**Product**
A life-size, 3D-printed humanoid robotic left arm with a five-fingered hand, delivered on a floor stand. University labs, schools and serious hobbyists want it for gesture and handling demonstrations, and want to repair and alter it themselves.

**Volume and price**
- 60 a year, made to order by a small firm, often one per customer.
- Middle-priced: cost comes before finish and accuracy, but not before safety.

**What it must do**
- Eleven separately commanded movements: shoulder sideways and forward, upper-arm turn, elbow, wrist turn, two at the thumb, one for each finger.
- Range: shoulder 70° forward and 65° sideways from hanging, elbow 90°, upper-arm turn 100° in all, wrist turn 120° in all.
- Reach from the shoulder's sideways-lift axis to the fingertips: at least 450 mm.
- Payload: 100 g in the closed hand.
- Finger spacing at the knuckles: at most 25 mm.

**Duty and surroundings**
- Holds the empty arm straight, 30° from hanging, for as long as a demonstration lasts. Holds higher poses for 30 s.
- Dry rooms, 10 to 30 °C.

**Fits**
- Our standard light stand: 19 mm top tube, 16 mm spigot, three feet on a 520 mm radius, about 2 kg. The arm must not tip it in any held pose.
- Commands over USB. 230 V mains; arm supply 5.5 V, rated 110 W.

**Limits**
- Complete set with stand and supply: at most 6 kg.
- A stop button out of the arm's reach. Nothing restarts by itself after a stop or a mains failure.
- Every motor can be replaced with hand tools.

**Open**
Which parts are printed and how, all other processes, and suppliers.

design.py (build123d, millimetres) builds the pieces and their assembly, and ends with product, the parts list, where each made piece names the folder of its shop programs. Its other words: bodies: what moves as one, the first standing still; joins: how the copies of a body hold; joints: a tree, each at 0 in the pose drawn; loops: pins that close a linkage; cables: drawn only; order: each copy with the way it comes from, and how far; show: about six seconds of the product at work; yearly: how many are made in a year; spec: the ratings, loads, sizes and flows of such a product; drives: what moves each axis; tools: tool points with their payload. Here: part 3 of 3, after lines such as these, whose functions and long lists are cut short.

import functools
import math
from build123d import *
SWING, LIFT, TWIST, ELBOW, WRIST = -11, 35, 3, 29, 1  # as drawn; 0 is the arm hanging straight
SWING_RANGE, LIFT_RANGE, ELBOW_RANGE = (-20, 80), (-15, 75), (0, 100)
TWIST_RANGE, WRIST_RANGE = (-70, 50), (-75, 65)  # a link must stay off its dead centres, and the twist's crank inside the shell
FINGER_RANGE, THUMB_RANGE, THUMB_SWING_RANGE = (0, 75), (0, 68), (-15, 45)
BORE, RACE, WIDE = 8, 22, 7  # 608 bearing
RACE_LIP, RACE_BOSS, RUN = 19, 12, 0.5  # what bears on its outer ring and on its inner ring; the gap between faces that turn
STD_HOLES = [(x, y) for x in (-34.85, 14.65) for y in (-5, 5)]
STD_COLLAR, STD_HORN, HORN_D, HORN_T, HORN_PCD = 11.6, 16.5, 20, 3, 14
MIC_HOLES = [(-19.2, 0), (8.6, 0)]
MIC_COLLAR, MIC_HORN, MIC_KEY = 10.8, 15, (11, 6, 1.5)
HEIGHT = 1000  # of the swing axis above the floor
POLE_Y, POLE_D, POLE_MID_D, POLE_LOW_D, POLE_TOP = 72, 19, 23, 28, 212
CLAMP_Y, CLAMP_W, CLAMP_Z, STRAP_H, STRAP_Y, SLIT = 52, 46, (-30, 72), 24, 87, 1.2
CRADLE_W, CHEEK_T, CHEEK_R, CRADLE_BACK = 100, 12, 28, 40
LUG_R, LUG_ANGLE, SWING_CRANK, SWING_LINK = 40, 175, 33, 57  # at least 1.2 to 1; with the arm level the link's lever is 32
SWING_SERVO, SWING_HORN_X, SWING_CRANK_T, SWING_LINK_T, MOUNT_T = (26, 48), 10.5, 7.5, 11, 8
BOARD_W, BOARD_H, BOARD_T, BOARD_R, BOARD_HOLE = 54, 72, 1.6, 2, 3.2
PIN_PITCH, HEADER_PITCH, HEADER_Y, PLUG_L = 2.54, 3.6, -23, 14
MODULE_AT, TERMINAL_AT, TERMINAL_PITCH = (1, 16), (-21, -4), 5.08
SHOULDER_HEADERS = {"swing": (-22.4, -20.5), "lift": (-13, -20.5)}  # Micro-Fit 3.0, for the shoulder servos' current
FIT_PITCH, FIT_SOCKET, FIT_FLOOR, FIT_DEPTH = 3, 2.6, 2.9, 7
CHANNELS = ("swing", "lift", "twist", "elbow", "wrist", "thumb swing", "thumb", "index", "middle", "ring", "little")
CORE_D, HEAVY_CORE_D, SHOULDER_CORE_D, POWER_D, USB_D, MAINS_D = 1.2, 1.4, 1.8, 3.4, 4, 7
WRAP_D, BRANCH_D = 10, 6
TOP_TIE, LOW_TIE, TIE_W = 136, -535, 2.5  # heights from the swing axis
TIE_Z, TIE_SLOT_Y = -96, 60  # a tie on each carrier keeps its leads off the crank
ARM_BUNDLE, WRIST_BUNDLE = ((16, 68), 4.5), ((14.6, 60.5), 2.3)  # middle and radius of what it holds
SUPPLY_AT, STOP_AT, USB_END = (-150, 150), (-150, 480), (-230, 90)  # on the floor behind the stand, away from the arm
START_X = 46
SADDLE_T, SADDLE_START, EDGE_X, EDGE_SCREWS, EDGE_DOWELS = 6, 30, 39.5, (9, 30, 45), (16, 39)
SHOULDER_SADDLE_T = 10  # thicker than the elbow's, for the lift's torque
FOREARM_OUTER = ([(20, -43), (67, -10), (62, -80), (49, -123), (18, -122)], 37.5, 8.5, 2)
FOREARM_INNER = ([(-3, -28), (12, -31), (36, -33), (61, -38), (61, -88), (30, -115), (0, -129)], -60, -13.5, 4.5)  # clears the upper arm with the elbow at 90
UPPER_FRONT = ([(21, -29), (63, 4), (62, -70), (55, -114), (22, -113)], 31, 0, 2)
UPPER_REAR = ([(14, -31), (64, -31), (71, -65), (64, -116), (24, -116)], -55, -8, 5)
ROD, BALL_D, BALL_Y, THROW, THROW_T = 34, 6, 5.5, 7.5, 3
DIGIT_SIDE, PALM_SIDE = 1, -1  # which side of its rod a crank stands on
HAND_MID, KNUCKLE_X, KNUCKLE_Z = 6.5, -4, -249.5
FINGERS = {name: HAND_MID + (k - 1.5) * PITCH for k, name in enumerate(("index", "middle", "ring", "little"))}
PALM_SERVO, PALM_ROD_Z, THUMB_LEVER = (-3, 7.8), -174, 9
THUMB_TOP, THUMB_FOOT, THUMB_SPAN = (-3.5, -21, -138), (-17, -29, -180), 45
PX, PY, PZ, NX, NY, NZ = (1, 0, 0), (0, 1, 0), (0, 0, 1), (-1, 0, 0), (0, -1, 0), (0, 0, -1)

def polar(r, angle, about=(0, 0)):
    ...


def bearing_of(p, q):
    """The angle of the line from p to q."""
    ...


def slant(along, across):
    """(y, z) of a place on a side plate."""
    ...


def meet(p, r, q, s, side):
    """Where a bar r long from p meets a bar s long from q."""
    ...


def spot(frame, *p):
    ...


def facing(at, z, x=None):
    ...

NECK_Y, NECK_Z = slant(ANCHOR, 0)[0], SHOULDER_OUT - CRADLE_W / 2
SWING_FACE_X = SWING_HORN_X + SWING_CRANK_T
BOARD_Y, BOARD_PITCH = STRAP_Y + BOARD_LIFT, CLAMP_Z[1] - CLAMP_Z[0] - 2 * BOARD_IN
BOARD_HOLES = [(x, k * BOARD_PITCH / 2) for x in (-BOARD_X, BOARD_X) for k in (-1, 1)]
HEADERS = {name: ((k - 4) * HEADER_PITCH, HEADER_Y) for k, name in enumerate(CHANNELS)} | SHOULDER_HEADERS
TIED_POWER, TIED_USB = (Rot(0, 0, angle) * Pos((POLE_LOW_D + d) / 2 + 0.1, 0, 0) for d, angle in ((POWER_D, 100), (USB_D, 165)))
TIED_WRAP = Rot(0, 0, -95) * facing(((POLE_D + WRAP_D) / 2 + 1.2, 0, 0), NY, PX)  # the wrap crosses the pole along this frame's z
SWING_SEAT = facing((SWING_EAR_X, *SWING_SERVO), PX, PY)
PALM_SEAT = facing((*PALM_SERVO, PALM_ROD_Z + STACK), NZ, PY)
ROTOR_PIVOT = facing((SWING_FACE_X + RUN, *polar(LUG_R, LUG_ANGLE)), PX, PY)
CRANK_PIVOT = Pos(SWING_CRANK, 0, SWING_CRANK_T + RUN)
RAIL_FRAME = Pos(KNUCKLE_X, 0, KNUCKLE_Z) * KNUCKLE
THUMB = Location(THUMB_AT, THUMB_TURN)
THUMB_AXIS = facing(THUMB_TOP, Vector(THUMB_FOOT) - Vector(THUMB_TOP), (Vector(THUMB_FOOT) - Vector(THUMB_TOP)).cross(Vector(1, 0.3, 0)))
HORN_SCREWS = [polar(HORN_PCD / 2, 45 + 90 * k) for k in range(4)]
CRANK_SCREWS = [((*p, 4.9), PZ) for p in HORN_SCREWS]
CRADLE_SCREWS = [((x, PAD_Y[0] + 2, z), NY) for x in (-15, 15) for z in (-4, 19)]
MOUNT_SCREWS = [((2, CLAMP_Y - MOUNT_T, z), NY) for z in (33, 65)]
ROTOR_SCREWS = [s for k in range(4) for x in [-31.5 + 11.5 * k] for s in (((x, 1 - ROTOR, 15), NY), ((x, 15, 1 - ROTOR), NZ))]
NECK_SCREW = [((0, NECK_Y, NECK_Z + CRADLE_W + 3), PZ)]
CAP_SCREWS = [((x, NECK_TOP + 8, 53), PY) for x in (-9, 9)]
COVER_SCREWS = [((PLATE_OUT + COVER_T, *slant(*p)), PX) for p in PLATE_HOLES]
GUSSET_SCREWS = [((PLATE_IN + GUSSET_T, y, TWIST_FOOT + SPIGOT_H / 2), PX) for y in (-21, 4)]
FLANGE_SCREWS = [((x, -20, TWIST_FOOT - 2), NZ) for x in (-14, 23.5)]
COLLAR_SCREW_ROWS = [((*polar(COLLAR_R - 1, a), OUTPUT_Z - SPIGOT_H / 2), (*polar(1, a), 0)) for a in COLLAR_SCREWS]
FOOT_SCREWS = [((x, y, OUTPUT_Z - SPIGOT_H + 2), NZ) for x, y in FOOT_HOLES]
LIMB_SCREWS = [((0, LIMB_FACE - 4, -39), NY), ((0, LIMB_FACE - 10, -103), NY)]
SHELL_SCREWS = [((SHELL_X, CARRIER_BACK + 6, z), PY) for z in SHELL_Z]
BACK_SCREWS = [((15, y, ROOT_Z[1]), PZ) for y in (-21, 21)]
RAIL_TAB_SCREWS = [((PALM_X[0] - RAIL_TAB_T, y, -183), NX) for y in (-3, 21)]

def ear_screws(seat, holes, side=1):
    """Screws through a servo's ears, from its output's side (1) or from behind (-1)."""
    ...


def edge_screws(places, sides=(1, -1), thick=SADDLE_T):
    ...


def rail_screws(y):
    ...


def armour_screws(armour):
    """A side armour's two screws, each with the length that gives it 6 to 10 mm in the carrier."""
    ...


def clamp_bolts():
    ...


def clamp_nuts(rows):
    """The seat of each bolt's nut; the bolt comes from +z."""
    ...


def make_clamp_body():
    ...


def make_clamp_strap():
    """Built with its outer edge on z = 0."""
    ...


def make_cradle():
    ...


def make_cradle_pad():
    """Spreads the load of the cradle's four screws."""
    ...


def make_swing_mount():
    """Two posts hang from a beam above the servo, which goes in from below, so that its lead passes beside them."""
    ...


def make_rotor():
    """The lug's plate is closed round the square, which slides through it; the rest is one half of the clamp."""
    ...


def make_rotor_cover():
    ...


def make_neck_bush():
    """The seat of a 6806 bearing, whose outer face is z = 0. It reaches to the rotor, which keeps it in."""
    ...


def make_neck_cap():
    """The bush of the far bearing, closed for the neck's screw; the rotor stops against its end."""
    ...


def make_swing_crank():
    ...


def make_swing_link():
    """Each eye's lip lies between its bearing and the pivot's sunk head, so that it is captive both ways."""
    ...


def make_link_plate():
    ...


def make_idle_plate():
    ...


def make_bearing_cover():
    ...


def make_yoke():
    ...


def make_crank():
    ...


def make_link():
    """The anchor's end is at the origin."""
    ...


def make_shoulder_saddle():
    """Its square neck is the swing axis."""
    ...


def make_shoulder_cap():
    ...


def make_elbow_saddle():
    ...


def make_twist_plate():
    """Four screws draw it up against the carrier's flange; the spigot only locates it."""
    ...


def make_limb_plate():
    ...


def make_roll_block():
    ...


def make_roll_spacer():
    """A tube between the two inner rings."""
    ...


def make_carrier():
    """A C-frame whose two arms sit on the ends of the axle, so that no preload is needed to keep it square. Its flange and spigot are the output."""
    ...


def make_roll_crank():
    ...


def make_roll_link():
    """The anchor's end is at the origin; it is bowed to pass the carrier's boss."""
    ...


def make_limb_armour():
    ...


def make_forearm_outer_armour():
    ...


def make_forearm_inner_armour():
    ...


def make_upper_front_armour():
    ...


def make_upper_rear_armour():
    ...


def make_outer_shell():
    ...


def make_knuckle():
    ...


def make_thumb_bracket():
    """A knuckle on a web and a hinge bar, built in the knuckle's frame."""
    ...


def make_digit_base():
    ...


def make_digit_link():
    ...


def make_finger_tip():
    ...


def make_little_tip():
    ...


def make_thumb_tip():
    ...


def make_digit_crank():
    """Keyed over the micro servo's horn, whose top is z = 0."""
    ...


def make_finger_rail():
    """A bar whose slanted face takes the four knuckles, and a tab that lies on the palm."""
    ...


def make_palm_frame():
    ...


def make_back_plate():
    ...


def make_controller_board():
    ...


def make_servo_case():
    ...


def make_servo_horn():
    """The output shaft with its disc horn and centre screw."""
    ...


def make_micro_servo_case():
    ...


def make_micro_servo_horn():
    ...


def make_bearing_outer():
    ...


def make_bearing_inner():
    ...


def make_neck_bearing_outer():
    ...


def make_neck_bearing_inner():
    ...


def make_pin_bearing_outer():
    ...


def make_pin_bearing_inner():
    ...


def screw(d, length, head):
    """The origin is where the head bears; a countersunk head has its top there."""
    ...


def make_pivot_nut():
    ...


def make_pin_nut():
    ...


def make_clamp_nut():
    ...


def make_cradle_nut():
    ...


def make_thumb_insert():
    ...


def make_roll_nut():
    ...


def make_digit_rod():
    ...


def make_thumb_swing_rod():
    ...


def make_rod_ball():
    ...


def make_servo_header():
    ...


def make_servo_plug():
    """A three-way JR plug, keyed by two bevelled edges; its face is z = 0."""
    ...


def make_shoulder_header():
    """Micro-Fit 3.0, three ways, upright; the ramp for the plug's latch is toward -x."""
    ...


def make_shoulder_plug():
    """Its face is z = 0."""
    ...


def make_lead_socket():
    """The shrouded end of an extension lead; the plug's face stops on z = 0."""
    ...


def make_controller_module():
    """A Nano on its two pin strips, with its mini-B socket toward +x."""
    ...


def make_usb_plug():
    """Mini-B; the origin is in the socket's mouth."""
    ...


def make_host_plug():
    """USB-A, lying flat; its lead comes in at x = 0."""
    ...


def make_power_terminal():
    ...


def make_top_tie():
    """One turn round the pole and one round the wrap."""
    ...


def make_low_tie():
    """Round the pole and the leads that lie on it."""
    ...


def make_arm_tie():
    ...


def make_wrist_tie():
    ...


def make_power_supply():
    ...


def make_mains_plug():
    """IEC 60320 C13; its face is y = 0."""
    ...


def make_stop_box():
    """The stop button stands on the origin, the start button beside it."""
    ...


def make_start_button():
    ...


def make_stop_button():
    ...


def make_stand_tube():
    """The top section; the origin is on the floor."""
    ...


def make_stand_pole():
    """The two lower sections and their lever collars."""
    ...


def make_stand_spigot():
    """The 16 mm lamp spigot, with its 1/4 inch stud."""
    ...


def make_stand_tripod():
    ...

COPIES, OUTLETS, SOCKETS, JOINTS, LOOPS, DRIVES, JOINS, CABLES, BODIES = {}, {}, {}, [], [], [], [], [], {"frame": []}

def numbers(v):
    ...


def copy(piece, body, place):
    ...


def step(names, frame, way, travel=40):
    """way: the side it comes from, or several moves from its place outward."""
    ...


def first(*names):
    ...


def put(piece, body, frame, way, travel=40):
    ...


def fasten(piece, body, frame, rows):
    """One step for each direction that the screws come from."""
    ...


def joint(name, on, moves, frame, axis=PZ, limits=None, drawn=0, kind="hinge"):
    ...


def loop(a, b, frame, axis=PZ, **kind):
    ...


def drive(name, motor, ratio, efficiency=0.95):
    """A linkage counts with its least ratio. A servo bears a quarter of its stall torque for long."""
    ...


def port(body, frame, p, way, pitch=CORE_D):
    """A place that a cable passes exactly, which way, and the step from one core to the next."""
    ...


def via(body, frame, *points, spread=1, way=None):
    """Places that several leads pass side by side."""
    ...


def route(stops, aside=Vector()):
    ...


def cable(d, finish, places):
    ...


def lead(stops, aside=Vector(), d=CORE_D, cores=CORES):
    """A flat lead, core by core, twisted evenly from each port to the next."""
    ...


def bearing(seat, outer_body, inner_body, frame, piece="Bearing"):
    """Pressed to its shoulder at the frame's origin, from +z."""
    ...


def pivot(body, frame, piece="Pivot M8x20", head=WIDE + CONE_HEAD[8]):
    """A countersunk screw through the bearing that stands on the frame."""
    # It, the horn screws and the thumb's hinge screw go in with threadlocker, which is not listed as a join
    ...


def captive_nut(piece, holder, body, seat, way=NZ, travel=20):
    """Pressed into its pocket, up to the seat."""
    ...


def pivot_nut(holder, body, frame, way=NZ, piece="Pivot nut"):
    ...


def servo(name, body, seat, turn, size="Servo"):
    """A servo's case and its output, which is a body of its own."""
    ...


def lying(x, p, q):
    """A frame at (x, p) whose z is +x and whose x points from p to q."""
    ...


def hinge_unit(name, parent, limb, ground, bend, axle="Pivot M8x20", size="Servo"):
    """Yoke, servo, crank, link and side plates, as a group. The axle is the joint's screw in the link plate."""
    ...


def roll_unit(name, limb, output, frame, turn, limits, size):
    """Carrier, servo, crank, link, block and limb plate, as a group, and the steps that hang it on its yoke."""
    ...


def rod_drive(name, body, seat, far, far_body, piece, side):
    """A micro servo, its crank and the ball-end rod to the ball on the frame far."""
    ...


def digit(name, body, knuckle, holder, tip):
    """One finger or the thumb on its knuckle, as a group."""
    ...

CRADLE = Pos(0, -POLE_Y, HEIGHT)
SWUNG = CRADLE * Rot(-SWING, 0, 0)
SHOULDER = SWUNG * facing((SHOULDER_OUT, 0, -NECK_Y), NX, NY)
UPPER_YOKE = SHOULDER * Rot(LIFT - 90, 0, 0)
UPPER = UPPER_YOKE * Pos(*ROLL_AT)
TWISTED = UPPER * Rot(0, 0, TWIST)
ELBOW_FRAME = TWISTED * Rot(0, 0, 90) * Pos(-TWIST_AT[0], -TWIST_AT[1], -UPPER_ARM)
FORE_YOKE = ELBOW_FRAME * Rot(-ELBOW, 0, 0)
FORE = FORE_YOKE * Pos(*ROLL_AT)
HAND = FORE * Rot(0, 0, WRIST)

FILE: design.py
BOARD = CRADLE * facing((0, BOARD_Y, sum(CLAMP_Z) / 2), PY, NX)


def board_group():
    board = copy("Controller board", "frame", BOARD)
    headers = [("Shoulder header" if name in SHOULDER_HEADERS else "Servo header", at) for name, at in HEADERS.items()]
    parts = [copy(piece, "frame", BOARD * Pos(*at, BOARD_T)) for piece, at in (("Controller module", MODULE_AT), ("Power terminal", TERMINAL_AT), *headers)]
    SOCKETS.update(zip(HEADERS, parts[2:]))
    JOINS.extend([part, board, "solder"] for part in parts)
    return {"group": "controller", "steps": [first(board), step(parts, BOARD, PZ, 10)]}


def base_steps():
    stand = [*(copy(f"Stand {part}", "frame", Pos()) for part in ("tube", "pole", "tripod")), copy("Stand spigot", "frame", Pos(0, 0, HEIGHT + POLE_TOP - 36))]
    body, cradle = copy("Clamp body", "frame", CRADLE), copy("Cradle", "frame", CRADLE)
    straps = [copy("Clamp strap", "frame", CRADLE * place) for place in (Pos(0, 0, CLAMP_Z[0]), Pos(0, 0, CLAMP_Z[1]) * Rot(0, 180, 0))]
    JOINS.extend([name, stand[0], "clamp"] for name in (body, *straps))
    races = [CRADLE * facing((side * (CRADLE_W / 2 - WIDE), 0, 0), (side, 0, 0)) for side in (1, -1)]
    nuts = [captive_nut(piece, body, "frame", CRADLE * seat)
            for piece, rows in (("Clamp nut", clamp_bolts()), ("Cradle nut", CRADLE_SCREWS)) for seat in clamp_nuts(rows)]
    return [first(*stand), {"group": "clamp", "steps": [first(body), *nuts]}, step("@clamp", CRADLE, NY),
            step(straps, CRADLE, PY), *fasten("Clamp bolt M4x30", "frame", CRADLE, clamp_bolts()),
            step(cradle, CRADLE, NY), put("Cradle pad", "frame", CRADLE, NY, 80), *fasten("Cradle bolt M3x20", "frame", CRADLE, CRADLE_SCREWS),
            *(bearing(cradle, "frame", "shoulder", race, "Neck bearing") for race in races),
            board_group(), step("@controller", BOARD, PZ, 20), *fasten("Screw M3x8", "frame", BOARD, [((x, y, BOARD_T), PZ) for x, y in BOARD_HOLES])]


def shoulder_steps():
    joint("swing", "frame", "shoulder", CRADLE, NX, SWING_RANGE, SWING)
    joint("lift", "shoulder", "upper arm", SHOULDER, PX, LIFT_RANGE, LIFT)
    lug = polar(LUG_R, LUG_ANGLE - SWING)
    pin = meet(SWING_SERVO, SWING_CRANK, lug, SWING_LINK, -1)
    crank = CRADLE * lying(SWING_HORN_X, SWING_SERVO, pin)
    link = CRADLE * lying(SWING_FACE_X + RUN + SWING_LINK_T, lug, pin) * Rot(180, 0, 0)  # its bearings lie on the servo's side
    races = [link * Pos(x, 0, SWING_LINK_T - WIDE) for x in (0, SWING_LINK)]
    motor = servo("swing", "frame", CRADLE * SWING_SEAT, bearing_of(SWING_SERVO, pin), "Shoulder servo")
    joint("swing link", "shoulder", "swing link", races[0])
    loop("swing link", "swing horn", races[1])
    drive("swing", motor, 1.2)
    neck, bar_name, crank_name = copy("Shoulder saddle", "shoulder", SHOULDER), copy("Swing link", "swing link", link), copy("Swing crank", "swing horn", crank)
    halves = [copy(piece, "shoulder", SWUNG) for piece in ("Rotor", "Rotor cover")]
    JOINS.extend([half, neck, "clamp"] for half in halves)
    return [
        *hinge_unit("lift", "shoulder", "upper arm", SHOULDER, 90 - LIFT, size="Shoulder servo"),
        {"group": "shoulder", "steps": [
            first(neck), step("@lift hinge", SHOULDER, (0, *slant(0, -1)), 60),
            *fasten("Screw M3x20", "shoulder", SHOULDER, edge_screws(EDGE_SCREWS[::2], thick=SHOULDER_SADDLE_T)),
            *fasten("Screw M3x16", "shoulder", SHOULDER, edge_screws(EDGE_SCREWS[1:2], thick=SHOULDER_SADDLE_T)),
            put("Bearing cover", "shoulder", SHOULDER, PX, 10), *fasten("Screw M3x8", "shoulder", SHOULDER, COVER_SCREWS),
            put("Neck bush", "shoulder", SHOULDER * Pos(0, NECK_Y, NECK_Z), PZ, 110)]},
        put("Neck cap", "shoulder", SHOULDER * Pos(0, NECK_Y, NECK_Z + CRADLE_W), PZ, 20),
        {"group": "swing linkage", "steps": [
            first(bar_name), bearing(bar_name, "swing link", "shoulder", races[0]), bearing(bar_name, "swing link", "swing horn", races[1]),
            step(halves[0], CRADLE, NX, 20), pivot_nut(halves[0], "shoulder", SWUNG * ROTOR_PIVOT), *pivot("shoulder", SWUNG * ROTOR_PIVOT)]},
        step("@swing linkage", SWUNG, PZ, 70), step("@shoulder", SWUNG, PX, 110), *fasten("Screw M3x16", "shoulder", SHOULDER, NECK_SCREW),
        step(halves[1], SWUNG, (0, -1, -1), 50), *fasten("Screw M3x16", "shoulder", SWUNG, ROTOR_SCREWS),
        {"group": "swing lever", "steps": [first(crank_name), pivot_nut(crank_name, "swing horn", crank * CRANK_PIVOT)]},
        {"group": "swing drive", "steps": [
            first(copy("Swing mount", "frame", CRADLE)), step(motor, CRADLE, [(1, 0, 0), (0, 0, -40)]),
            *fasten("Screw M3x10", "frame", CRADLE, ear_screws(SWING_SEAT, STD_HOLES)),
            step("@swing lever", CRADLE, PX, 15), *fasten("Horn screw M3x8", "swing horn", crank, CRANK_SCREWS)]},
        step("@swing drive", CRADLE, [(0, -3, 0), (0, 0, 60)]), *fasten("Screw M3x16", "frame", CRADLE, MOUNT_SCREWS), *pivot("swing horn", crank * CRANK_PIVOT)]


def elbow_steps():
    joint("elbow", "elbow", "forearm", ELBOW_FRAME, NX, ELBOW_RANGE, ELBOW)
    return [
        *hinge_unit("elbow", "elbow", "forearm", ELBOW_FRAME, ELBOW, "Black pivot M8x20"),
        put("Twist plate", "elbow", ELBOW_FRAME, NZ, 15), *fasten("Screw M3x12", "elbow", TWISTED, FOOT_SCREWS),
        put("Elbow saddle", "elbow", ELBOW_FRAME, NZ, 15),
        *fasten("Cross screw M3x10", "elbow", ELBOW_FRAME, GUSSET_SCREWS), *fasten("Screw M3x8", "elbow", ELBOW_FRAME, FLANGE_SCREWS),
        step("@elbow hinge", ELBOW_FRAME, (0, *slant(0, -1)), 60), *fasten("Screw M3x12", "elbow", ELBOW_FRAME, edge_screws(EDGE_SCREWS[:2]))]


def hand_steps():
    axis = HAND * THUMB_AXIS
    joint("thumb swing", "hand", "thumb bracket", axis, PZ, THUMB_SWING_RANGE)
    ball = axis * Pos(0, -THUMB_LEVER, 30 + BALL_D / 2)
    motor, crank, crank_screw, rod, near_screw, far_screw = rod_drive("thumb swing", "hand", HAND * PALM_SEAT,
                                                                      ball, "thumb bracket", "Thumb swing rod", PALM_SIDE)
    drive("thumb swing", motor, 1, 0.9)
    rail, insert = HAND * RAIL_FRAME, copy("Thumb insert", "thumb bracket", axis * Rot(180, 0, 0))
    thumb = digit("thumb", "thumb bracket", HAND * THUMB, "Thumb bracket", "Thumb tip")
    thumb["steps"].insert(1, step(insert, axis, NZ, 10))
    JOINS.append([insert, "Thumb bracket-1", "press"])
    return [
        thumb,
        *(digit(name, "hand", rail * Pos(0, y, 0), "Knuckle", "Little tip" if name == "little" else "Finger tip") for name, y in FINGERS.items()),
        {"group": "fingers", "steps": [
            first(copy("Finger rail", "hand", HAND)),
            *(s for name, y in FINGERS.items() for s in (step(f"@{name}", rail, PX, 40), *fasten("Screw M3x10", "hand", rail, rail_screws(y))))]},
        {"group": "hand", "steps": [
            first(copy("Palm frame", "hand", HAND)), step(motor, HAND, PX, 30), *fasten("Screw M2x8", "hand", HAND, ear_screws(PALM_SEAT, MIC_HOLES)),
            step(crank, HAND, [(0, 0, -4), (25, 0, 0)]), *crank_screw,
            step("@thumb", axis, PX, 40), *fasten("Hinge screw M3x45", "thumb bracket", axis, [((0, 0, THUMB_SPAN), PZ)]),
            step(rod, HAND, [(0, 0, -2), (30, 0, 0)]), *near_screw, *far_screw("Pan screw M3x12"),
            step("@fingers", HAND, NZ, 60), *fasten("Screw M3x12", "hand", HAND, RAIL_TAB_SCREWS),
            put("Back plate", "hand", HAND, PX, 45), *fasten("Screw M3x12", "hand", HAND, BACK_SCREWS)]},
        step("@hand", HAND, NZ, 30), *fasten("Screw M3x12", "hand", HAND, COLLAR_SCREW_ROWS)]


def armour_steps():
    steps = []
    for body, frame in (("upper arm", UPPER), ("forearm", FORE)):
        steps += [put("Limb armour", body, frame, NY, 15), *fasten("Screw M3x10", body, frame, LIMB_SCREWS[:1]),
                  *fasten("Screw M3x16", body, frame, LIMB_SCREWS[1:])]
    for body, frame, sides in (("elbow", TWISTED, {"Upper front armour": UPPER_FRONT, "Upper rear armour": UPPER_REAR}),
                               ("hand", HAND, {"Forearm outer armour": FOREARM_OUTER, "Forearm inner armour": FOREARM_INNER})):
        for piece, armour in sides.items():
            family = "Cross screw M3" if armour is FOREARM_OUTER else "Screw M3"
            steps += [put(piece, body, frame, (math.copysign(1, armour[1]), 0, 0), 30),
                      *(s for row, length in armour_screws(armour) for s in fasten(f"{family}x{length}", body, frame, [row]))]
    return steps + [put("Outer shell", "elbow", TWISTED, [(0, 6, 0), (-30, 40, 0)]), *fasten("Screw M3x12", "elbow", TWISTED, SHELL_SCREWS),
                    put("Shoulder cap", "shoulder", SHOULDER, PY, 40), *fasten("Screw M3x16", "shoulder", SHOULDER, CAP_SCREWS)]


def coupling(body, frame):
    """A servo's plug in its extension's socket; the lead runs toward -z. Gives the step, and the ends of the two leads."""
    pair = [copy("Lead socket", body, frame), copy("Servo plug", body, frame)]
    JOINS.append([*pair, "press"])  # plugs hold by their spring contacts, and each pair hangs on its leads, not on the body named
    steps = [{"group": pair[0].lower(), "steps": [first(pair[0]), step(pair[1], frame, PZ, 8)]}, step(f"@{pair[0].lower()}", frame, NX, 20)]
    return steps, port(body, frame, (0, 0, PLUG_L), NZ, PIN_PITCH), port(body, frame, (0, 0, -PLUG_L), NZ, PIN_PITCH)


def harness_steps():
    """Each lead from its servo to its header, through the wraps. Each span hangs in a loop that is longer than its joints ever ask."""
    arm, steps = "elbow", []
    wrist_loop = (via("hand", HAND, (2, 37, -135), (22, 40, -130), (50, 25, -124)) + via("forearm", FORE, (77, 6, -105), (91, -14, -81), (89, -27, -57))
                  + via(arm, ELBOW_FRAME, (90, -42, -6)))
    under_shell = (via(arm, TWISTED, (35, 63, -111), (24, 68, -108), spread=0.7) + via(arm, TWISTED, (*ARM_BUNDLE[0], TIE_Z), way=PZ)
                   + via(arm, TWISTED, (9, 73, -82), (4, 76, -62)))
    shell_wrap = via(arm, TWISTED, (2, 77, -32), (-6, 74.5, 0), (-15, 71, 28))
    over_shoulder = via("shoulder", SHOULDER, (-52, 60, -24), (-98, 54, -10))
    on_pole = (via("frame", CRADLE, (92, 128, 88), (56, 74, 130)) + via("frame", Pos(0, 0, HEIGHT + TOP_TIE) * TIED_WRAP, (0, 0, 0), way=PZ)
               + via("frame", CRADLE, (-87, 72, 132), (-168, 80, 100), (-203, 80, 61)))
    branch = (via("forearm", FORE_YOKE, (-34, 70, 15), spread=0) + via(arm, ELBOW_FRAME, (-50, 82, 2), (-63, 62, 32), (-68, 32, 58), spread=0)
              + via(arm, TWISTED, (-25, -39, -94), spread=0))
    starts = {"lift": via("upper arm", UPPER_YOKE, (-27, 51, 14), (-42, 52, 14), (-52, 48, 26), spread=0),
              "twist": via(arm, TWISTED, (14, 60, -53), (11, 69, -51), spread=0) + shell_wrap,
              "elbow": via("forearm", FORE_YOKE, (-25, 56, 14), spread=0) + branch
              + via(arm, TWISTED, (-40, -14, -74), (-41, 14, -56), (-42, 36, -37), (-35, 58, -35), (-22, 73, -22), spread=0) + shell_wrap[1:],
              "wrist": via("hand", HAND, (14, 60, -53), (14, 66.5, -59), (14, 66.5, -78), (*WRIST_BUNDLE[0], TIE_Z), (12, 54, -116), (-4, 44, -130), spread=0),
              "thumb swing": via("hand", HAND, (-2, 24, -138), spread=0),
              "thumb": via("thumb bracket", HAND * THUMB_AXIS, (1, 10, 36), spread=0)
              + via("hand", HAND, (-21, -18, -152), (-20, 4, -139), (-13, 27, -137), spread=0),
              **{name: via("hand", HAND, (7, 0.8 * y + 3, -178), (11, 0.45 * y + 12, -158), (7, 0.15 * y + 23, -144), spread=0) for name, y in FINGERS.items()}}
    cluster = ELBOW_FRAME * facing((89, -42, -2), (42, -12, -65), PY)
    at_elbow = dict(zip(CHANNELS[4:], ((-11, -1, -57), (0, -12, -26), (2.5, -1, -25), (-2.5, -1, -27), (0, 11, -28), (-9, -12, -56), (-7, 11, -58))))
    hanging = dict(zip(CHANNELS[2:5], (((-150, 92, -72), (-9, 0, -6)), ((-180, 80, -73), (-9, 0, -4)), ((-136, 80, -94), (-9, 0, -7)))))
    for k, name in enumerate(CHANNELS):
        piece, floor, pitch = ("Shoulder plug", FIT_FLOOR, FIT_PITCH) if name in SHOULDER_HEADERS else ("Servo plug", PIN_PITCH, PIN_PITCH)
        seat, aside, (stops, core) = BOARD * Pos(*HEADERS[name], BOARD_T + floor), Vector(*polar(1.6, 137 * k), 0.4 * (k - 5)), OUTLETS[name]
        plug = copy(piece, "frame", seat)
        JOINS.append([plug, SOCKETS[name], "press"])
        steps.append(step(plug, seat, PZ, 10))
        home = via("frame", seat, (14, -7 - k, PLUG_L + 17), spread=0) + port("frame", seat, (0, 0, PLUG_L), NZ, pitch)
        if name == "swing":
            lead(stops + via("frame", CRADLE, (-38, 56, 56), (-56, 92, 72), (-72, 122, 40), (-40, 134, 2), spread=0) + home, d=core)
            continue
        stops = stops + starts[name]
        if name in at_elbow:
            more, end, start = coupling(arm, cluster * Pos(at_elbow[name]))
            x, y, z = at_elbow[name]
            lead(stops + wrist_loop + (via(arm, cluster, (x, y, -16), spread=0) if z < -40 else []) + end, aside, core)
            steps, stops = steps + more, start + under_shell + shell_wrap
        stops += over_shoulder + on_pole + via("frame", CRADLE, (-219, 80, 5), (-214, 82, -58), spread=3)
        if name in hanging:
            more, end, start = coupling("frame", CRADLE * facing(*hanging[name], PY))
            lead(stops + end, aside, core)
            steps, stops = steps + more, start
        else:
            stops += via("frame", CRADLE, (-175, 104, -88), spread=7)
        lead(stops + via("frame", CRADLE, (-90, 118, -36), spread=5) + home, aside, core)
    for d, stops in ((WRAP_D, wrist_loop), (WRAP_D, shell_wrap + over_shoulder + on_pole), (BRANCH_D, branch)):
        cable(d, "black plastic", route(stops))
    ties = [copy("Arm tie", arm, TWISTED), copy("Wrist tie", "hand", HAND)]
    JOINS.extend([tie, f"Carrier-{k}", "tie"] for k, tie in enumerate(ties, 1))
    return steps + [{"put": ties, "in_place": "tied"}]


def supply_steps():
    """The stop station feeds the supply. The supply's lead and the data lead are tied to the pole."""
    stop, supply, host = Pos(*STOP_AT), Pos(*SUPPLY_AT), Pos(*USB_END) * Rot(0, 0, 160)
    mouth, terminal = BOARD * Pos(MODULE_AT[0] + 23.2, MODULE_AT[1], BOARD_T + 6.1), BOARD * Pos(*TERMINAL_AT, BOARD_T + 5)
    inlet = supply * Pos(0, 160, 19)
    tied = lambda at: port("frame", Pos(0, 0, HEIGHT + LOW_TIE) * at, (0, 0, 0), NZ, POWER_D)
    to_supply = (port("frame", terminal, (-5.3, 0, 0), NX, TERMINAL_PITCH) + via("frame", CRADLE, (50, 98, -8), (10, 102, -112), (20, 100, -176), (4, 92, -310))
                 + tied(TIED_POWER) + via("frame", Pos(), (-12, 28, 350), (-34, 50, 240), (-80, 72, 80), (-136, 100, 22))
                 + port("frame", supply * Pos(0, -14, 19) * Rot(0, 0, 90), (0, 0, 0), PX, POWER_D))
    to_host = (port("frame", mouth, (28, 0, 0), PX)
               + via("frame", CRADLE, (-100, 99, 58), (-150, 98, 84), (-183, 98, 48), (-146, 98, -20), (-40, 98, -76), (-8, 104, -140), (-16, 82, -330))
               + tied(TIED_USB) + via("frame", Pos(), (-28, 12, 350), (-60, 26, 120), (-130, 52, 12)) + port("frame", host, (0, 0, 4), PX))
    lead(to_supply, d=POWER_D, cores={-0.5: "black rubber", 0.5: "black rubber"})
    cable(USB_D, "#26262a rubber", route(to_host))
    cable(MAINS_D, "black rubber", route(port("frame", inlet, (0, 55, 0), PY) + port("frame", stop, (0, -48, 19), PY)))
    plug, ties = copy("Usb plug", "frame", mouth), [copy(piece, "frame", Pos(0, 0, HEIGHT + z)) for piece, z in (("Top tie", TOP_TIE), ("Low tie", LOW_TIE))]
    brick, mains, box = copy("Power supply", "frame", supply), copy("Mains plug", "frame", inlet), copy("Stop box", "frame", stop)
    JOINS.extend([[plug, "Controller module-1", "press"], [mains, brick, "press"], [ties[0], "Stand tube-1", "tie"], [ties[1], "Stand pole-1", "tie"]])
    station = [box]
    for name, x, stroke in (("stop", 0, 5), ("start", START_X, 3)):
        station.append(copy(f"{name.capitalize()} button", f"{name} button", stop * Pos(x, 0, 0)))
        joint(name, "frame", f"{name} button", stop * Pos(x, 0, 58), NZ, (0, stroke), kind="slide")
        JOINTS[-1]["holds_by"] = [box, station[-1]]
    return [step(plug, mouth, PX, 15), step(station, stop, PZ), step(brick, supply, PZ), step(mains, inlet, PY, 20),
            put("Host plug", "frame", host, PZ), {"put": ties, "in_place": "tied"}]


ORDER = [*base_steps(), *shoulder_steps(), *roll_unit("twist", "upper arm", "elbow", UPPER, TWIST, TWIST_RANGE, "Servo"), *elbow_steps(),
         *roll_unit("wrist", "forearm", "hand", FORE, WRIST, WRIST_RANGE, "Roll servo"), *hand_steps(),
         *harness_steps(), *armour_steps(), *supply_steps()]

# screws by the first words of their name: head, what is bought, and the pitch of those that form their own thread
SCREWS = {"Screw M3": ("button", "thread-forming screw for plastics {d} x {length}, pitch 1.34, 30 deg flanks, low round head, socket drive", 1.34),
          "Cross screw M3": ("pan", "thread-forming screw for plastics {d} x {length}, pitch 1.34, 30 deg flanks, pan head, cross recess", 1.34),
          "Screw M2": ("pan", "thread-forming screw for plastics {d} x {length}, pitch 0.89, 30 deg flanks, pan head, cross recess", 0.89),
          "Pan screw M3": ("pan", "thread-forming screw DIN 7500 C, M{d} x {length}, pan head, cross recess", 0.5),
          **{family: (head, standard + " M{d}x{length}", None) for family, head, standard in (
              ("Pivot M8", "countersunk", "ISO10642"), ("Pivot M5", "countersunk", "ISO10642"), ("Roll bolt M8", "countersunk", "ISO10642"),
              ("Horn screw M3", "button", "ISO7380"), ("Cradle bolt M3", "button", "ISO7380"), ("Clamp bolt M4", "cap", "ISO4762"),
              ("Horn screw M2", "pan", "ISO7045"), ("Hinge screw M3", "cap", "ISO4762"), ("Black pivot M8", "countersunk", "ISO10642"))}}


def screw_sizes(piece):
    family, _, length = piece.rpartition("x")
    return int(family[-1]), int(length), *SCREWS[family]


@functools.cache
def make_screw(piece):
    return screw(*screw_sizes(piece)[:3])


def screw_entry(piece):
    d, length, _, bought, pitch = screw_sizes(piece)
    entry = {"bought": bought.format(d=d, length=length), "finish": "blackened steel" if piece.startswith("Black") else "zinc steel"}
    if pitch:
        entry |= {"material": "steel", "threads": [{"male": True, "d": d, "pitch": -pitch, "from": [0, 0, 0], "to": [0, 0, -length]}]}
    return entry


def placed(piece, shape=None):
    shape = shape or make_screw(piece)
    return [place * shape for place in COPIES[piece]]


if __name__ == "__main__":
    assembly = Compound(children=[
        *placed("Stand tube", make_stand_tube()),  # Stand tube
        *placed("Stand pole", make_stand_pole()),  # Stand pole
        *placed("Stand tripod", make_stand_tripod()),  # Stand tripod
        *placed("Stand spigot", make_stand_spigot()),  # Stand spigot
        *placed("Clamp body", make_clamp_body()),  # Clamp body
        *placed("Cradle", make_cradle()),  # Cradle
        *placed("Clamp strap", make_clamp_strap()),  # Clamp strap
        *placed("Cradle pad", make_cradle_pad()),  # Cradle pad
        *placed("Clamp nut", make_clamp_nut()),  # Clamp nut
        *placed("Cradle nut", make_cradle_nut()),  # Cradle nut
        *placed("Neck bearing outer", make_neck_bearing_outer()),  # Neck bearing outer
        *placed("Neck bearing inner", make_neck_bearing_inner()),  # Neck bearing inner
        *placed("Controller board", make_controller_board()),  # Controller board
        *placed("Controller module", make_controller_module()),  # Controller module
        *placed("Power terminal", make_power_terminal()),  # Power terminal
        *placed("Servo header", make_servo_header()),  # Servo header
        *placed("Shoulder header", make_shoulder_header()),  # Shoulder header
        *placed("Shoulder servo case", make_servo_case()),  # Shoulder servo case
        *placed("Shoulder servo horn", make_servo_horn()),  # Shoulder servo horn
        *placed("Servo case", make_servo_case()),  # Servo case
        *placed("Servo horn", make_servo_horn()),  # Servo horn
        *placed("Shoulder saddle", make_shoulder_saddle()),  # Shoulder saddle
        *placed("Swing link", make_swing_link()),  # Swing link
        *placed("Rotor", make_rotor()),  # Rotor
        *placed("Rotor cover", make_rotor_cover()),  # Rotor cover
        *placed("Crank", make_crank()),  # Crank

        *placed("Link plate", make_link_plate()),  # Link plate
        *placed("Idle plate", make_idle_plate()),  # Idle plate
        *placed("Bearing outer", make_bearing_outer()),  # Bearing outer
        *placed("Bearing inner", make_bearing_inner()),  # Bearing inner
        *placed("Link", make_link()),  # Link
        *placed("Pivot nut", make_pivot_nut()),  # Pivot nut
        *placed("Yoke", make_yoke()),  # Yoke
        *placed("Bearing cover", make_bearing_cover()),  # Bearing cover
        *placed("Neck bush", make_neck_bush()),  # Neck bush
        *placed("Neck cap", make_neck_cap()),  # Neck cap
        *placed("Swing crank", make_swing_crank()),  # Swing crank
        *placed("Swing mount", make_swing_mount()),  # Swing mount
        *placed("Roll servo case", make_servo_case()),  # Roll servo case
        *placed("Roll servo horn", make_servo_horn()),  # Roll servo horn
        *placed("Roll crank", make_roll_crank()),  # Roll crank
        *placed("Roll link", make_roll_link()),  # Roll link
        *placed("Pin bearing outer", make_pin_bearing_outer()),  # Pin bearing outer
        *placed("Pin bearing inner", make_pin_bearing_inner()),  # Pin bearing inner
        *placed("Pin nut", make_pin_nut()),  # Pin nut
        *placed("Roll block", make_roll_block()),  # Roll block
        *placed("Carrier", make_carrier()),  # Carrier
        *placed("Roll spacer", make_roll_spacer()),  # Roll spacer
        *placed("Roll nut", make_roll_nut()),  # Roll nut
        *placed("Limb plate", make_limb_plate()),  # Limb plate
        *placed("Elbow saddle", make_elbow_saddle()),  # Elbow saddle
        *placed("Twist plate", make_twist_plate()),  # Twist plate
        *placed("Micro servo case", make_micro_servo_case()),  # Micro servo case
        *placed("Micro servo horn", make_micro_servo_horn()),  # Micro servo horn
        *placed("Thumb swing rod", make_thumb_swing_rod()),  # Thumb swing rod
        *placed("Thumb swing rod ball", make_rod_ball()),  # Thumb swing rod ball
        *placed("Digit crank", make_digit_crank()),  # Digit crank
        *placed("Digit rod", make_digit_rod()),  # Digit rod
        *placed("Digit rod ball", make_rod_ball()),  # Digit rod ball
        *placed("Thumb bracket", make_thumb_bracket()),  # Thumb bracket
        *placed("Thumb insert", make_thumb_insert()),  # Thumb insert
        *placed("Digit base", make_digit_base()),  # Digit base
        *placed("Thumb tip", make_thumb_tip()),  # Thumb tip
        *placed("Digit link", make_digit_link()),  # Digit link
        *placed("Knuckle", make_knuckle()),  # Knuckle
        *placed("Finger tip", make_finger_tip()),  # Finger tip
        *placed("Little tip", make_little_tip()),  # Little tip
        *placed("Finger rail", make_finger_rail()),  # Finger rail
        *placed("Palm frame", make_palm_frame()),  # Palm frame
        *placed("Back plate", make_back_plate()),  # Back plate
        *placed("Servo plug", make_servo_plug()),  # Servo plug
        *placed("Shoulder plug", make_shoulder_plug()),  # Shoulder plug
        *placed("Lead socket", make_lead_socket()),  # Lead socket
        *placed("Limb armour", make_limb_armour()),  # Limb armour
        *placed("Upper front armour", make_upper_front_armour()),  # Upper front armour
        *placed("Upper rear armour", make_upper_rear_armour()),  # Upper rear armour
        *placed("Forearm outer armour", make_forearm_outer_armour()),  # Forearm outer armour
        *placed("Forearm inner armour", make_forearm_inner_armour()),  # Forearm inner armour
        *placed("Outer shell", make_outer_shell()),  # Outer shell
        *placed("Shoulder cap", make_shoulder_cap()),  # Shoulder cap
        *placed("Usb plug", make_usb_plug()),  # Usb plug
        *placed("Top tie", make_top_tie()),  # Top tie
        *placed("Low tie", make_low_tie()),  # Low tie
        *placed("Arm tie", make_arm_tie()),  # Arm tie
        *placed("Wrist tie", make_wrist_tie()),  # Wrist tie
        *placed("Stop box", make_stop_box()),  # Stop box
        *placed("Stop button", make_stop_button()),  # Stop button
        *placed("Start button", make_start_button()),  # Start button
        *placed("Mains plug", make_mains_plug()),  # Mains plug
        *placed("Power supply", make_power_supply()),  # Power supply
        *placed("Host plug", make_host_plug()),  # Host plug
        *placed("Clamp bolt M4x30"),  # Clamp bolt M4x30
        *placed("Cradle bolt M3x20"),  # Cradle bolt M3x20
        *placed("Hinge screw M3x45"),  # Hinge screw M3x45
        *placed("Horn screw M2x5"),  # Horn screw M2x5
        *placed("Horn screw M3x8"),  # Horn screw M3x8
        *placed("Pan screw M3x12"),  # Pan screw M3x12
        *placed("Pan screw M3x14"),  # Pan screw M3x14
        *placed("Pan screw M3x18"),  # Pan screw M3x18
        *placed("Pivot M5x16"),  # Pivot M5x16
        *placed("Pivot M8x20"),  # Pivot M8x20
        *placed("Roll bolt M8x90"),  # Roll bolt M8x90
        *placed("Screw M2x8"),  # Screw M2x8
        *placed("Screw M3x8"),  # Screw M3x8
        *placed("Screw M3x10"),  # Screw M3x10
        *placed("Screw M3x12"),  # Screw M3x12
        *placed("Screw M3x16"),  # Screw M3x16
        *placed("Screw M3x20"),  # Screw M3x20
        *placed("Cross screw M3x10"),  # Cross screw M3x10
        *placed("Cross screw M3x12"),  # Cross screw M3x12
        *placed("Cross screw M3x20"),  # Cross screw M3x20
        *placed("Black pivot M8x20"),  # Black pivot M8x20
    ])

COPPER, ROSE = "#cf8a52 plastic", "#c9856a plastic"
SERVO = "hobby servo standard 60 g, digital, 270 deg, 35 kg cm (3.4 N m) and 3 A at 5 V, with aluminium disc horn and three-core lead"
# The shoulder's servos are a high-torque type in the same standard case
BRUSHLESS = ("hobby servo standard 80 g, brushless, steel gears, aluminium case, digital, 270 deg, 70 kg cm (6.9 N m), 0.33 s for 60 deg and 5.5 A at 5 V, "
             "with aluminium disc horn and three-core lead")
ROLL = "hobby servo standard 60 g, digital, 270 deg, 19 kg cm (1.85 N m) and 1.8 A at 5 V, with aluminium disc horn and three-core lead"
MICRO = "hobby servo micro 13 g, metal gears, 0.18 N m, with double horn clipped to 11 mm and three-core lead"
STANDARD = {"Shoulder servo": BRUSHLESS, "Servo": SERVO, "Roll servo": ROLL}
STAND = "light stand 1.2 m, three sections, 16 mm spigot"
STOP = "stop station with no-volt release, 230 V 10 A: latching 40 mm stop, start button, self-holding two-pole relay, C14 inlet, lead to a C13 plug"
USB = "USB lead A to mini-B, braided, 2 m"
BOUGHT = {
    "Stand tube": {"bought": STAND, "material": "steel", "finish": "black paint", "grams": 150},
    "Stand pole": {"bought": STAND, "material": "steel", "finish": "black paint", "grams": 820},
    "Stand tripod": {"bought": STAND, "material": "steel", "finish": "black paint", "grams": 1050},
    "Stand spigot": {"bought": STAND, "material": "aluminium", "finish": "aluminium", "grams": 22},
    "Shoulder servo case": {"bought": BRUSHLESS, "material": "aluminium", "finish": "black paint", "grams": 76},
    **{f"{size} case": {"bought": STANDARD[size], "material": "pa6, glass-filled", "finish": "black plastic", "grams": 58} for size in ("Servo", "Roll servo")},
    **{f"{size} horn": {"bought": unit, "material": "aluminium", "finish": "#a8323a paint", "grams": 4,
                        "threads": [{"male": False, "d": 3, "pitch": 0.5, "from": [*p, STD_HORN], "to": [*p, STD_HORN - HORN_T]} for p in HORN_SCREWS]}
       for size, unit in STANDARD.items()},
    "Micro servo case": {"bought": MICRO, "material": "pa6, glass-filled", "finish": "#2c2530 plastic", "grams": 12.6},
    "Micro servo horn": {"bought": MICRO, "material": "pom", "finish": "black plastic", "grams": 0.9,
                         "threads": [{"male": False, "d": 2, "pitch": 0.4, "from": [0, 0, MIC_HORN], "to": [0, 0, MIC_HORN - 5]}]},
    **{f"Bearing {part}": {"bought": "BEARING 608", "grams": grams} for part, grams in (("outer", 8.5), ("inner", 3.5))},
    **{f"Neck bearing {part}": {"bought": "ball bearing 6806-2RS, 30 x 42 x 7", "material": "bearing steel", "finish": finish, "grams": grams}
       for part, finish, grams in (("outer", "blackened steel", 15), ("inner", "steel", 10))},
    **{piece: {"bought": f"ball-end rod, M3 balls, 34 mm, eyes {eyes}", "material": material, "finish": finish}
       for rod, eyes in (("Digit rod", "crossed"), ("Thumb swing rod", "parallel"))
       for piece, material, finish in ((rod, "aluminium", "#1596b8 paint"), (f"{rod} ball", "steel", "steel"))},
    **{f"Pin bearing {part}": {"bought": "BEARING 695", "grams": grams} for part, grams in (("outer", 1.6), ("inner", 0.8))},
    "Thumb insert": {"bought": "INSERT M3x4"},
    "Cradle nut": {"bought": "ISO4032 M3", "finish": "zinc steel"},
    "Clamp nut": {"bought": "ISO4032 M4", "finish": "zinc steel"},
    "Pin nut": {"bought": "ISO4035 M5", "finish": "zinc steel"},
    "Pivot nut": {"bought": "ISO4035 M8", "finish": "zinc steel"},
    "Roll nut": {"bought": "ISO7040 M8", "finish": "zinc steel"},
    "Controller module": {"bought": "Arduino Nano module, ATmega328P, 5 V", "material": "FR4", "finish": "#1b3f73 plastic", "grams": 6},
    "Power terminal": {"bought": "screw terminal, 2 poles, 5.08 mm pitch, 24 A", "material": "pa66", "finish": "#1f56c9 plastic", "grams": 4},
    "Servo header": {"bought": "pin header 1x3, 2.54 mm pitch, straight, 3 A", "material": "pbt", "finish": "black plastic", "grams": 0.2},
    "Servo plug": {"bought": "servo plug, JR, 3 ways, crimped, 3 A", "material": "pbt", "finish": "black plastic", "grams": 0.5},
    "Shoulder header": {"bought": "Micro-Fit 3.0 header 43650-0315, 3 ways, upright, 8.5 A", "material": "lcp", "finish": "black plastic", "grams": 0.7},
    "Shoulder plug": {"bought": "Micro-Fit 3.0 plug 43645-0300, 3 ways, crimped on 0.75 mm2, 8.5 A", "material": "pbt", "finish": "black plastic", "grams": 0.7},
    "Lead socket": {"bought": "servo extension socket, JR, 3 ways, crimped, 3 A", "material": "pbt", "finish": "black plastic", "grams": 0.9},
    "Usb plug": {"bought": f"{USB}: mini-B plug", "material": "pvc", "finish": "black plastic", "grams": 4},
    "Host plug": {"bought": f"{USB}: A plug", "material": "pvc", "finish": "black plastic", "grams": 7},
    "Top tie": {"bought": "cable tie 2.5 x 160, nylon, 80 N", "material": "pa66", "finish": "#1f56c9 plastic", "grams": 0.3, "flexible": True},
    "Low tie": {"bought": "cable tie 2.5 x 160, nylon, 80 N", "material": "pa66", "finish": "black plastic", "grams": 0.45, "flexible": True},
    **{f"{part} tie": {"bought": "cable tie 2.5 x 100, nylon, 80 N", "material": "pa66", "finish": "black plastic", "grams": 0.2, "flexible": True}
       for part in ("Arm", "Wrist")},
    "Power supply": {"bought": "desktop power supply 5 V 25 A 140 W, output trimmed to 5.5 V, earthed C14 inlet, with mains fuse and overload protection",
                     "material": "pc", "finish": "black plastic", "grams": 520},
    "Stop box": {"bought": STOP, "material": "abs", "finish": "yellow plastic", "grams": 190},
    "Stop button": {"bought": STOP, "material": "pa6", "finish": "red plastic", "grams": 14},
    "Start button": {"bought": STOP, "material": "pa6", "finish": "green plastic", "grams": 3},
    "Mains plug": {"bought": "IEC 60320 C13 plug, moulded on the stop station's lead, 250 V 10 A", "material": "pvc", "finish": "black plastic", "grams": 25},
    **{piece: screw_entry(piece) for piece in COPIES if piece.startswith(tuple(SCREWS))},
}
MADE = {piece: {"folder": piece.lower().replace(" ", "_"), "material": "PLA", "finish": ROSE if piece in ("Cradle", "Swing link") else COPPER}
        for piece in COPIES if piece not in BOUGHT}
MADE["Controller board"] |= {"material": "FR4", "finish": "black plastic"}
MADE["Roll spacer"] |= {"material": "aluminium 6061-T6", "finish": "aluminium"}
for piece in ("Yoke", "Swing mount", "Crank", "Swing crank"):  # they sit on the shoulder servos' warm cases and horns
    MADE[piece]["material"] = "PETG"

product = {
    "name": "Printed humanoid arm, left, eleven servos",
    "yearly": 60,
    "pieces": MADE | BOUGHT,
    "bodies": BODIES,
    "joins": JOINS,
    "joints": JOINTS,
    "loops": LOOPS,
    # Duty: lift and swing may hold the empty arm for long as drawn, or straight within 35 deg of hanging; level poses are brief.
    #   The empty, level forearm asks about the rating of elbow and twist, the laden one up to 1.4 times that.
    # Overload cut-out: the module counts the energy that each servo takes beyond its rated load. At 200 J it lowers the arm to hanging,
    #   or opens the hand, and takes no command until that has cooled off. A stall ends the pulses in 2 s.
    #   If the shunts still add up to 20 A once the servos' starting surge is over, the hand releases its grip.
    "drives": DRIVES,
    # The payload lies in the closed hand or hangs on the fingers; the finger tips pinch only about 40 g for long.
    "tools": [{"on": "Palm frame-1", "at": numbers(spot(HAND, -35, HAND_MID, -245)), "payload_kg": 0.1}],
    # Mains: the stop station feeds the desktop supply, and both stand behind the tripod; the station's detachable cord is left out
    #   Stop or a loss of mains drops its relay, and only the start button brings the servo rail back. The servos have no brake: the arm sinks.
    # Servo rail: 5.5 V, 25 A from that supply, through a 2 x 2.5 mm2 twin lead to terminal J1 and the 25 A fuse F1.
    #   At stall swing and lift draw 5.5 A each, twist and elbow 3 A, the wrist 1.8 A, and the six micro servos 0.8 A: 23.6 A in all.
    #   Each lead has a resettable fuse of its own against a short, F2 to F12: 6 A at swing and lift, 3 A at twist and elbow, 2 A at the wrist, 1.1 A in the hand.
    #   The current returns through shunts, R15 to R20, that inputs A1 to A6 read: swing and lift (10 mohm), twist, elbow, wrist, and the hand as one (20 mohm)
    #   With both shoulder servos at stall, feed, fuse, shunt, lead and plugs lose about 0.5 V, which leaves the 5 V of the torques.
    # Logic rail: 5 V, 0.1 A from the USB lead, or from the servo rail through D1. Input A0 reads the servo rail:
    #   when that falls, the module ends all pulses, and sends none until a new command comes.
    # Each servo holds its own driver and potentiometer. Its three-core lead (0.5 mm2; 0.75 mm2 at swing and lift, 0.34 mm2 in the hand)
    #   ends on a header (3 A; 8.5 A at swing and lift) that one pin pulses through 330 ohm:
    #   swing J2 D2, lift J3 D3, twist J4 D4, elbow J5 D5, wrist J6 D6, thumb swing J7 D7, thumb J8 D8, index J9 D9, middle J10 D10, ring J11 D11, little J12 D12.
    # The leads of wrist and hand run in the wrist's wrap to couplings above the elbow, the elbow's in the thin wrap, and all but swing in the shoulder's wrap.
    "cables": CABLES,
    "order": ORDER,
    "show": [
        {"move": {"lift": -22, "swing": 45, "elbow": 10, "wrist": -30, "thumb swing": -12}, "seconds": 1.3},  # reach
        {"move": {"thumb swing": 25, "thumb": 20, **dict.fromkeys(FINGERS, 22)}, "seconds": 0.6},  # grasp
        {"move": {"swing": 20, "elbow": 60, "twist": -25, "wrist": 55}, "seconds": 1.2},  # bring in
        {"move": {"lift": 15, "swing": 50, "elbow": 20, "twist": 30, "wrist": -45}, "seconds": 1.2},  # hand over
        {"move": {"thumb swing": -12, "thumb": 0, **dict.fromkeys(FINGERS, 0)}, "seconds": 0.5},  # let go
        {"move": dict.fromkeys(FINGERS, 62), "seconds": 0.6},  # fist
        {"move": dict.fromkeys(CHANNELS, 0), "seconds": 1.1}],
    "spec": {"grams": 5200, "volts": 5.5, "watts": 110, "loads": [{"joint": entry["joint"], "newton_metres": entry["peak"]} for entry in DRIVES[:5]]},
}
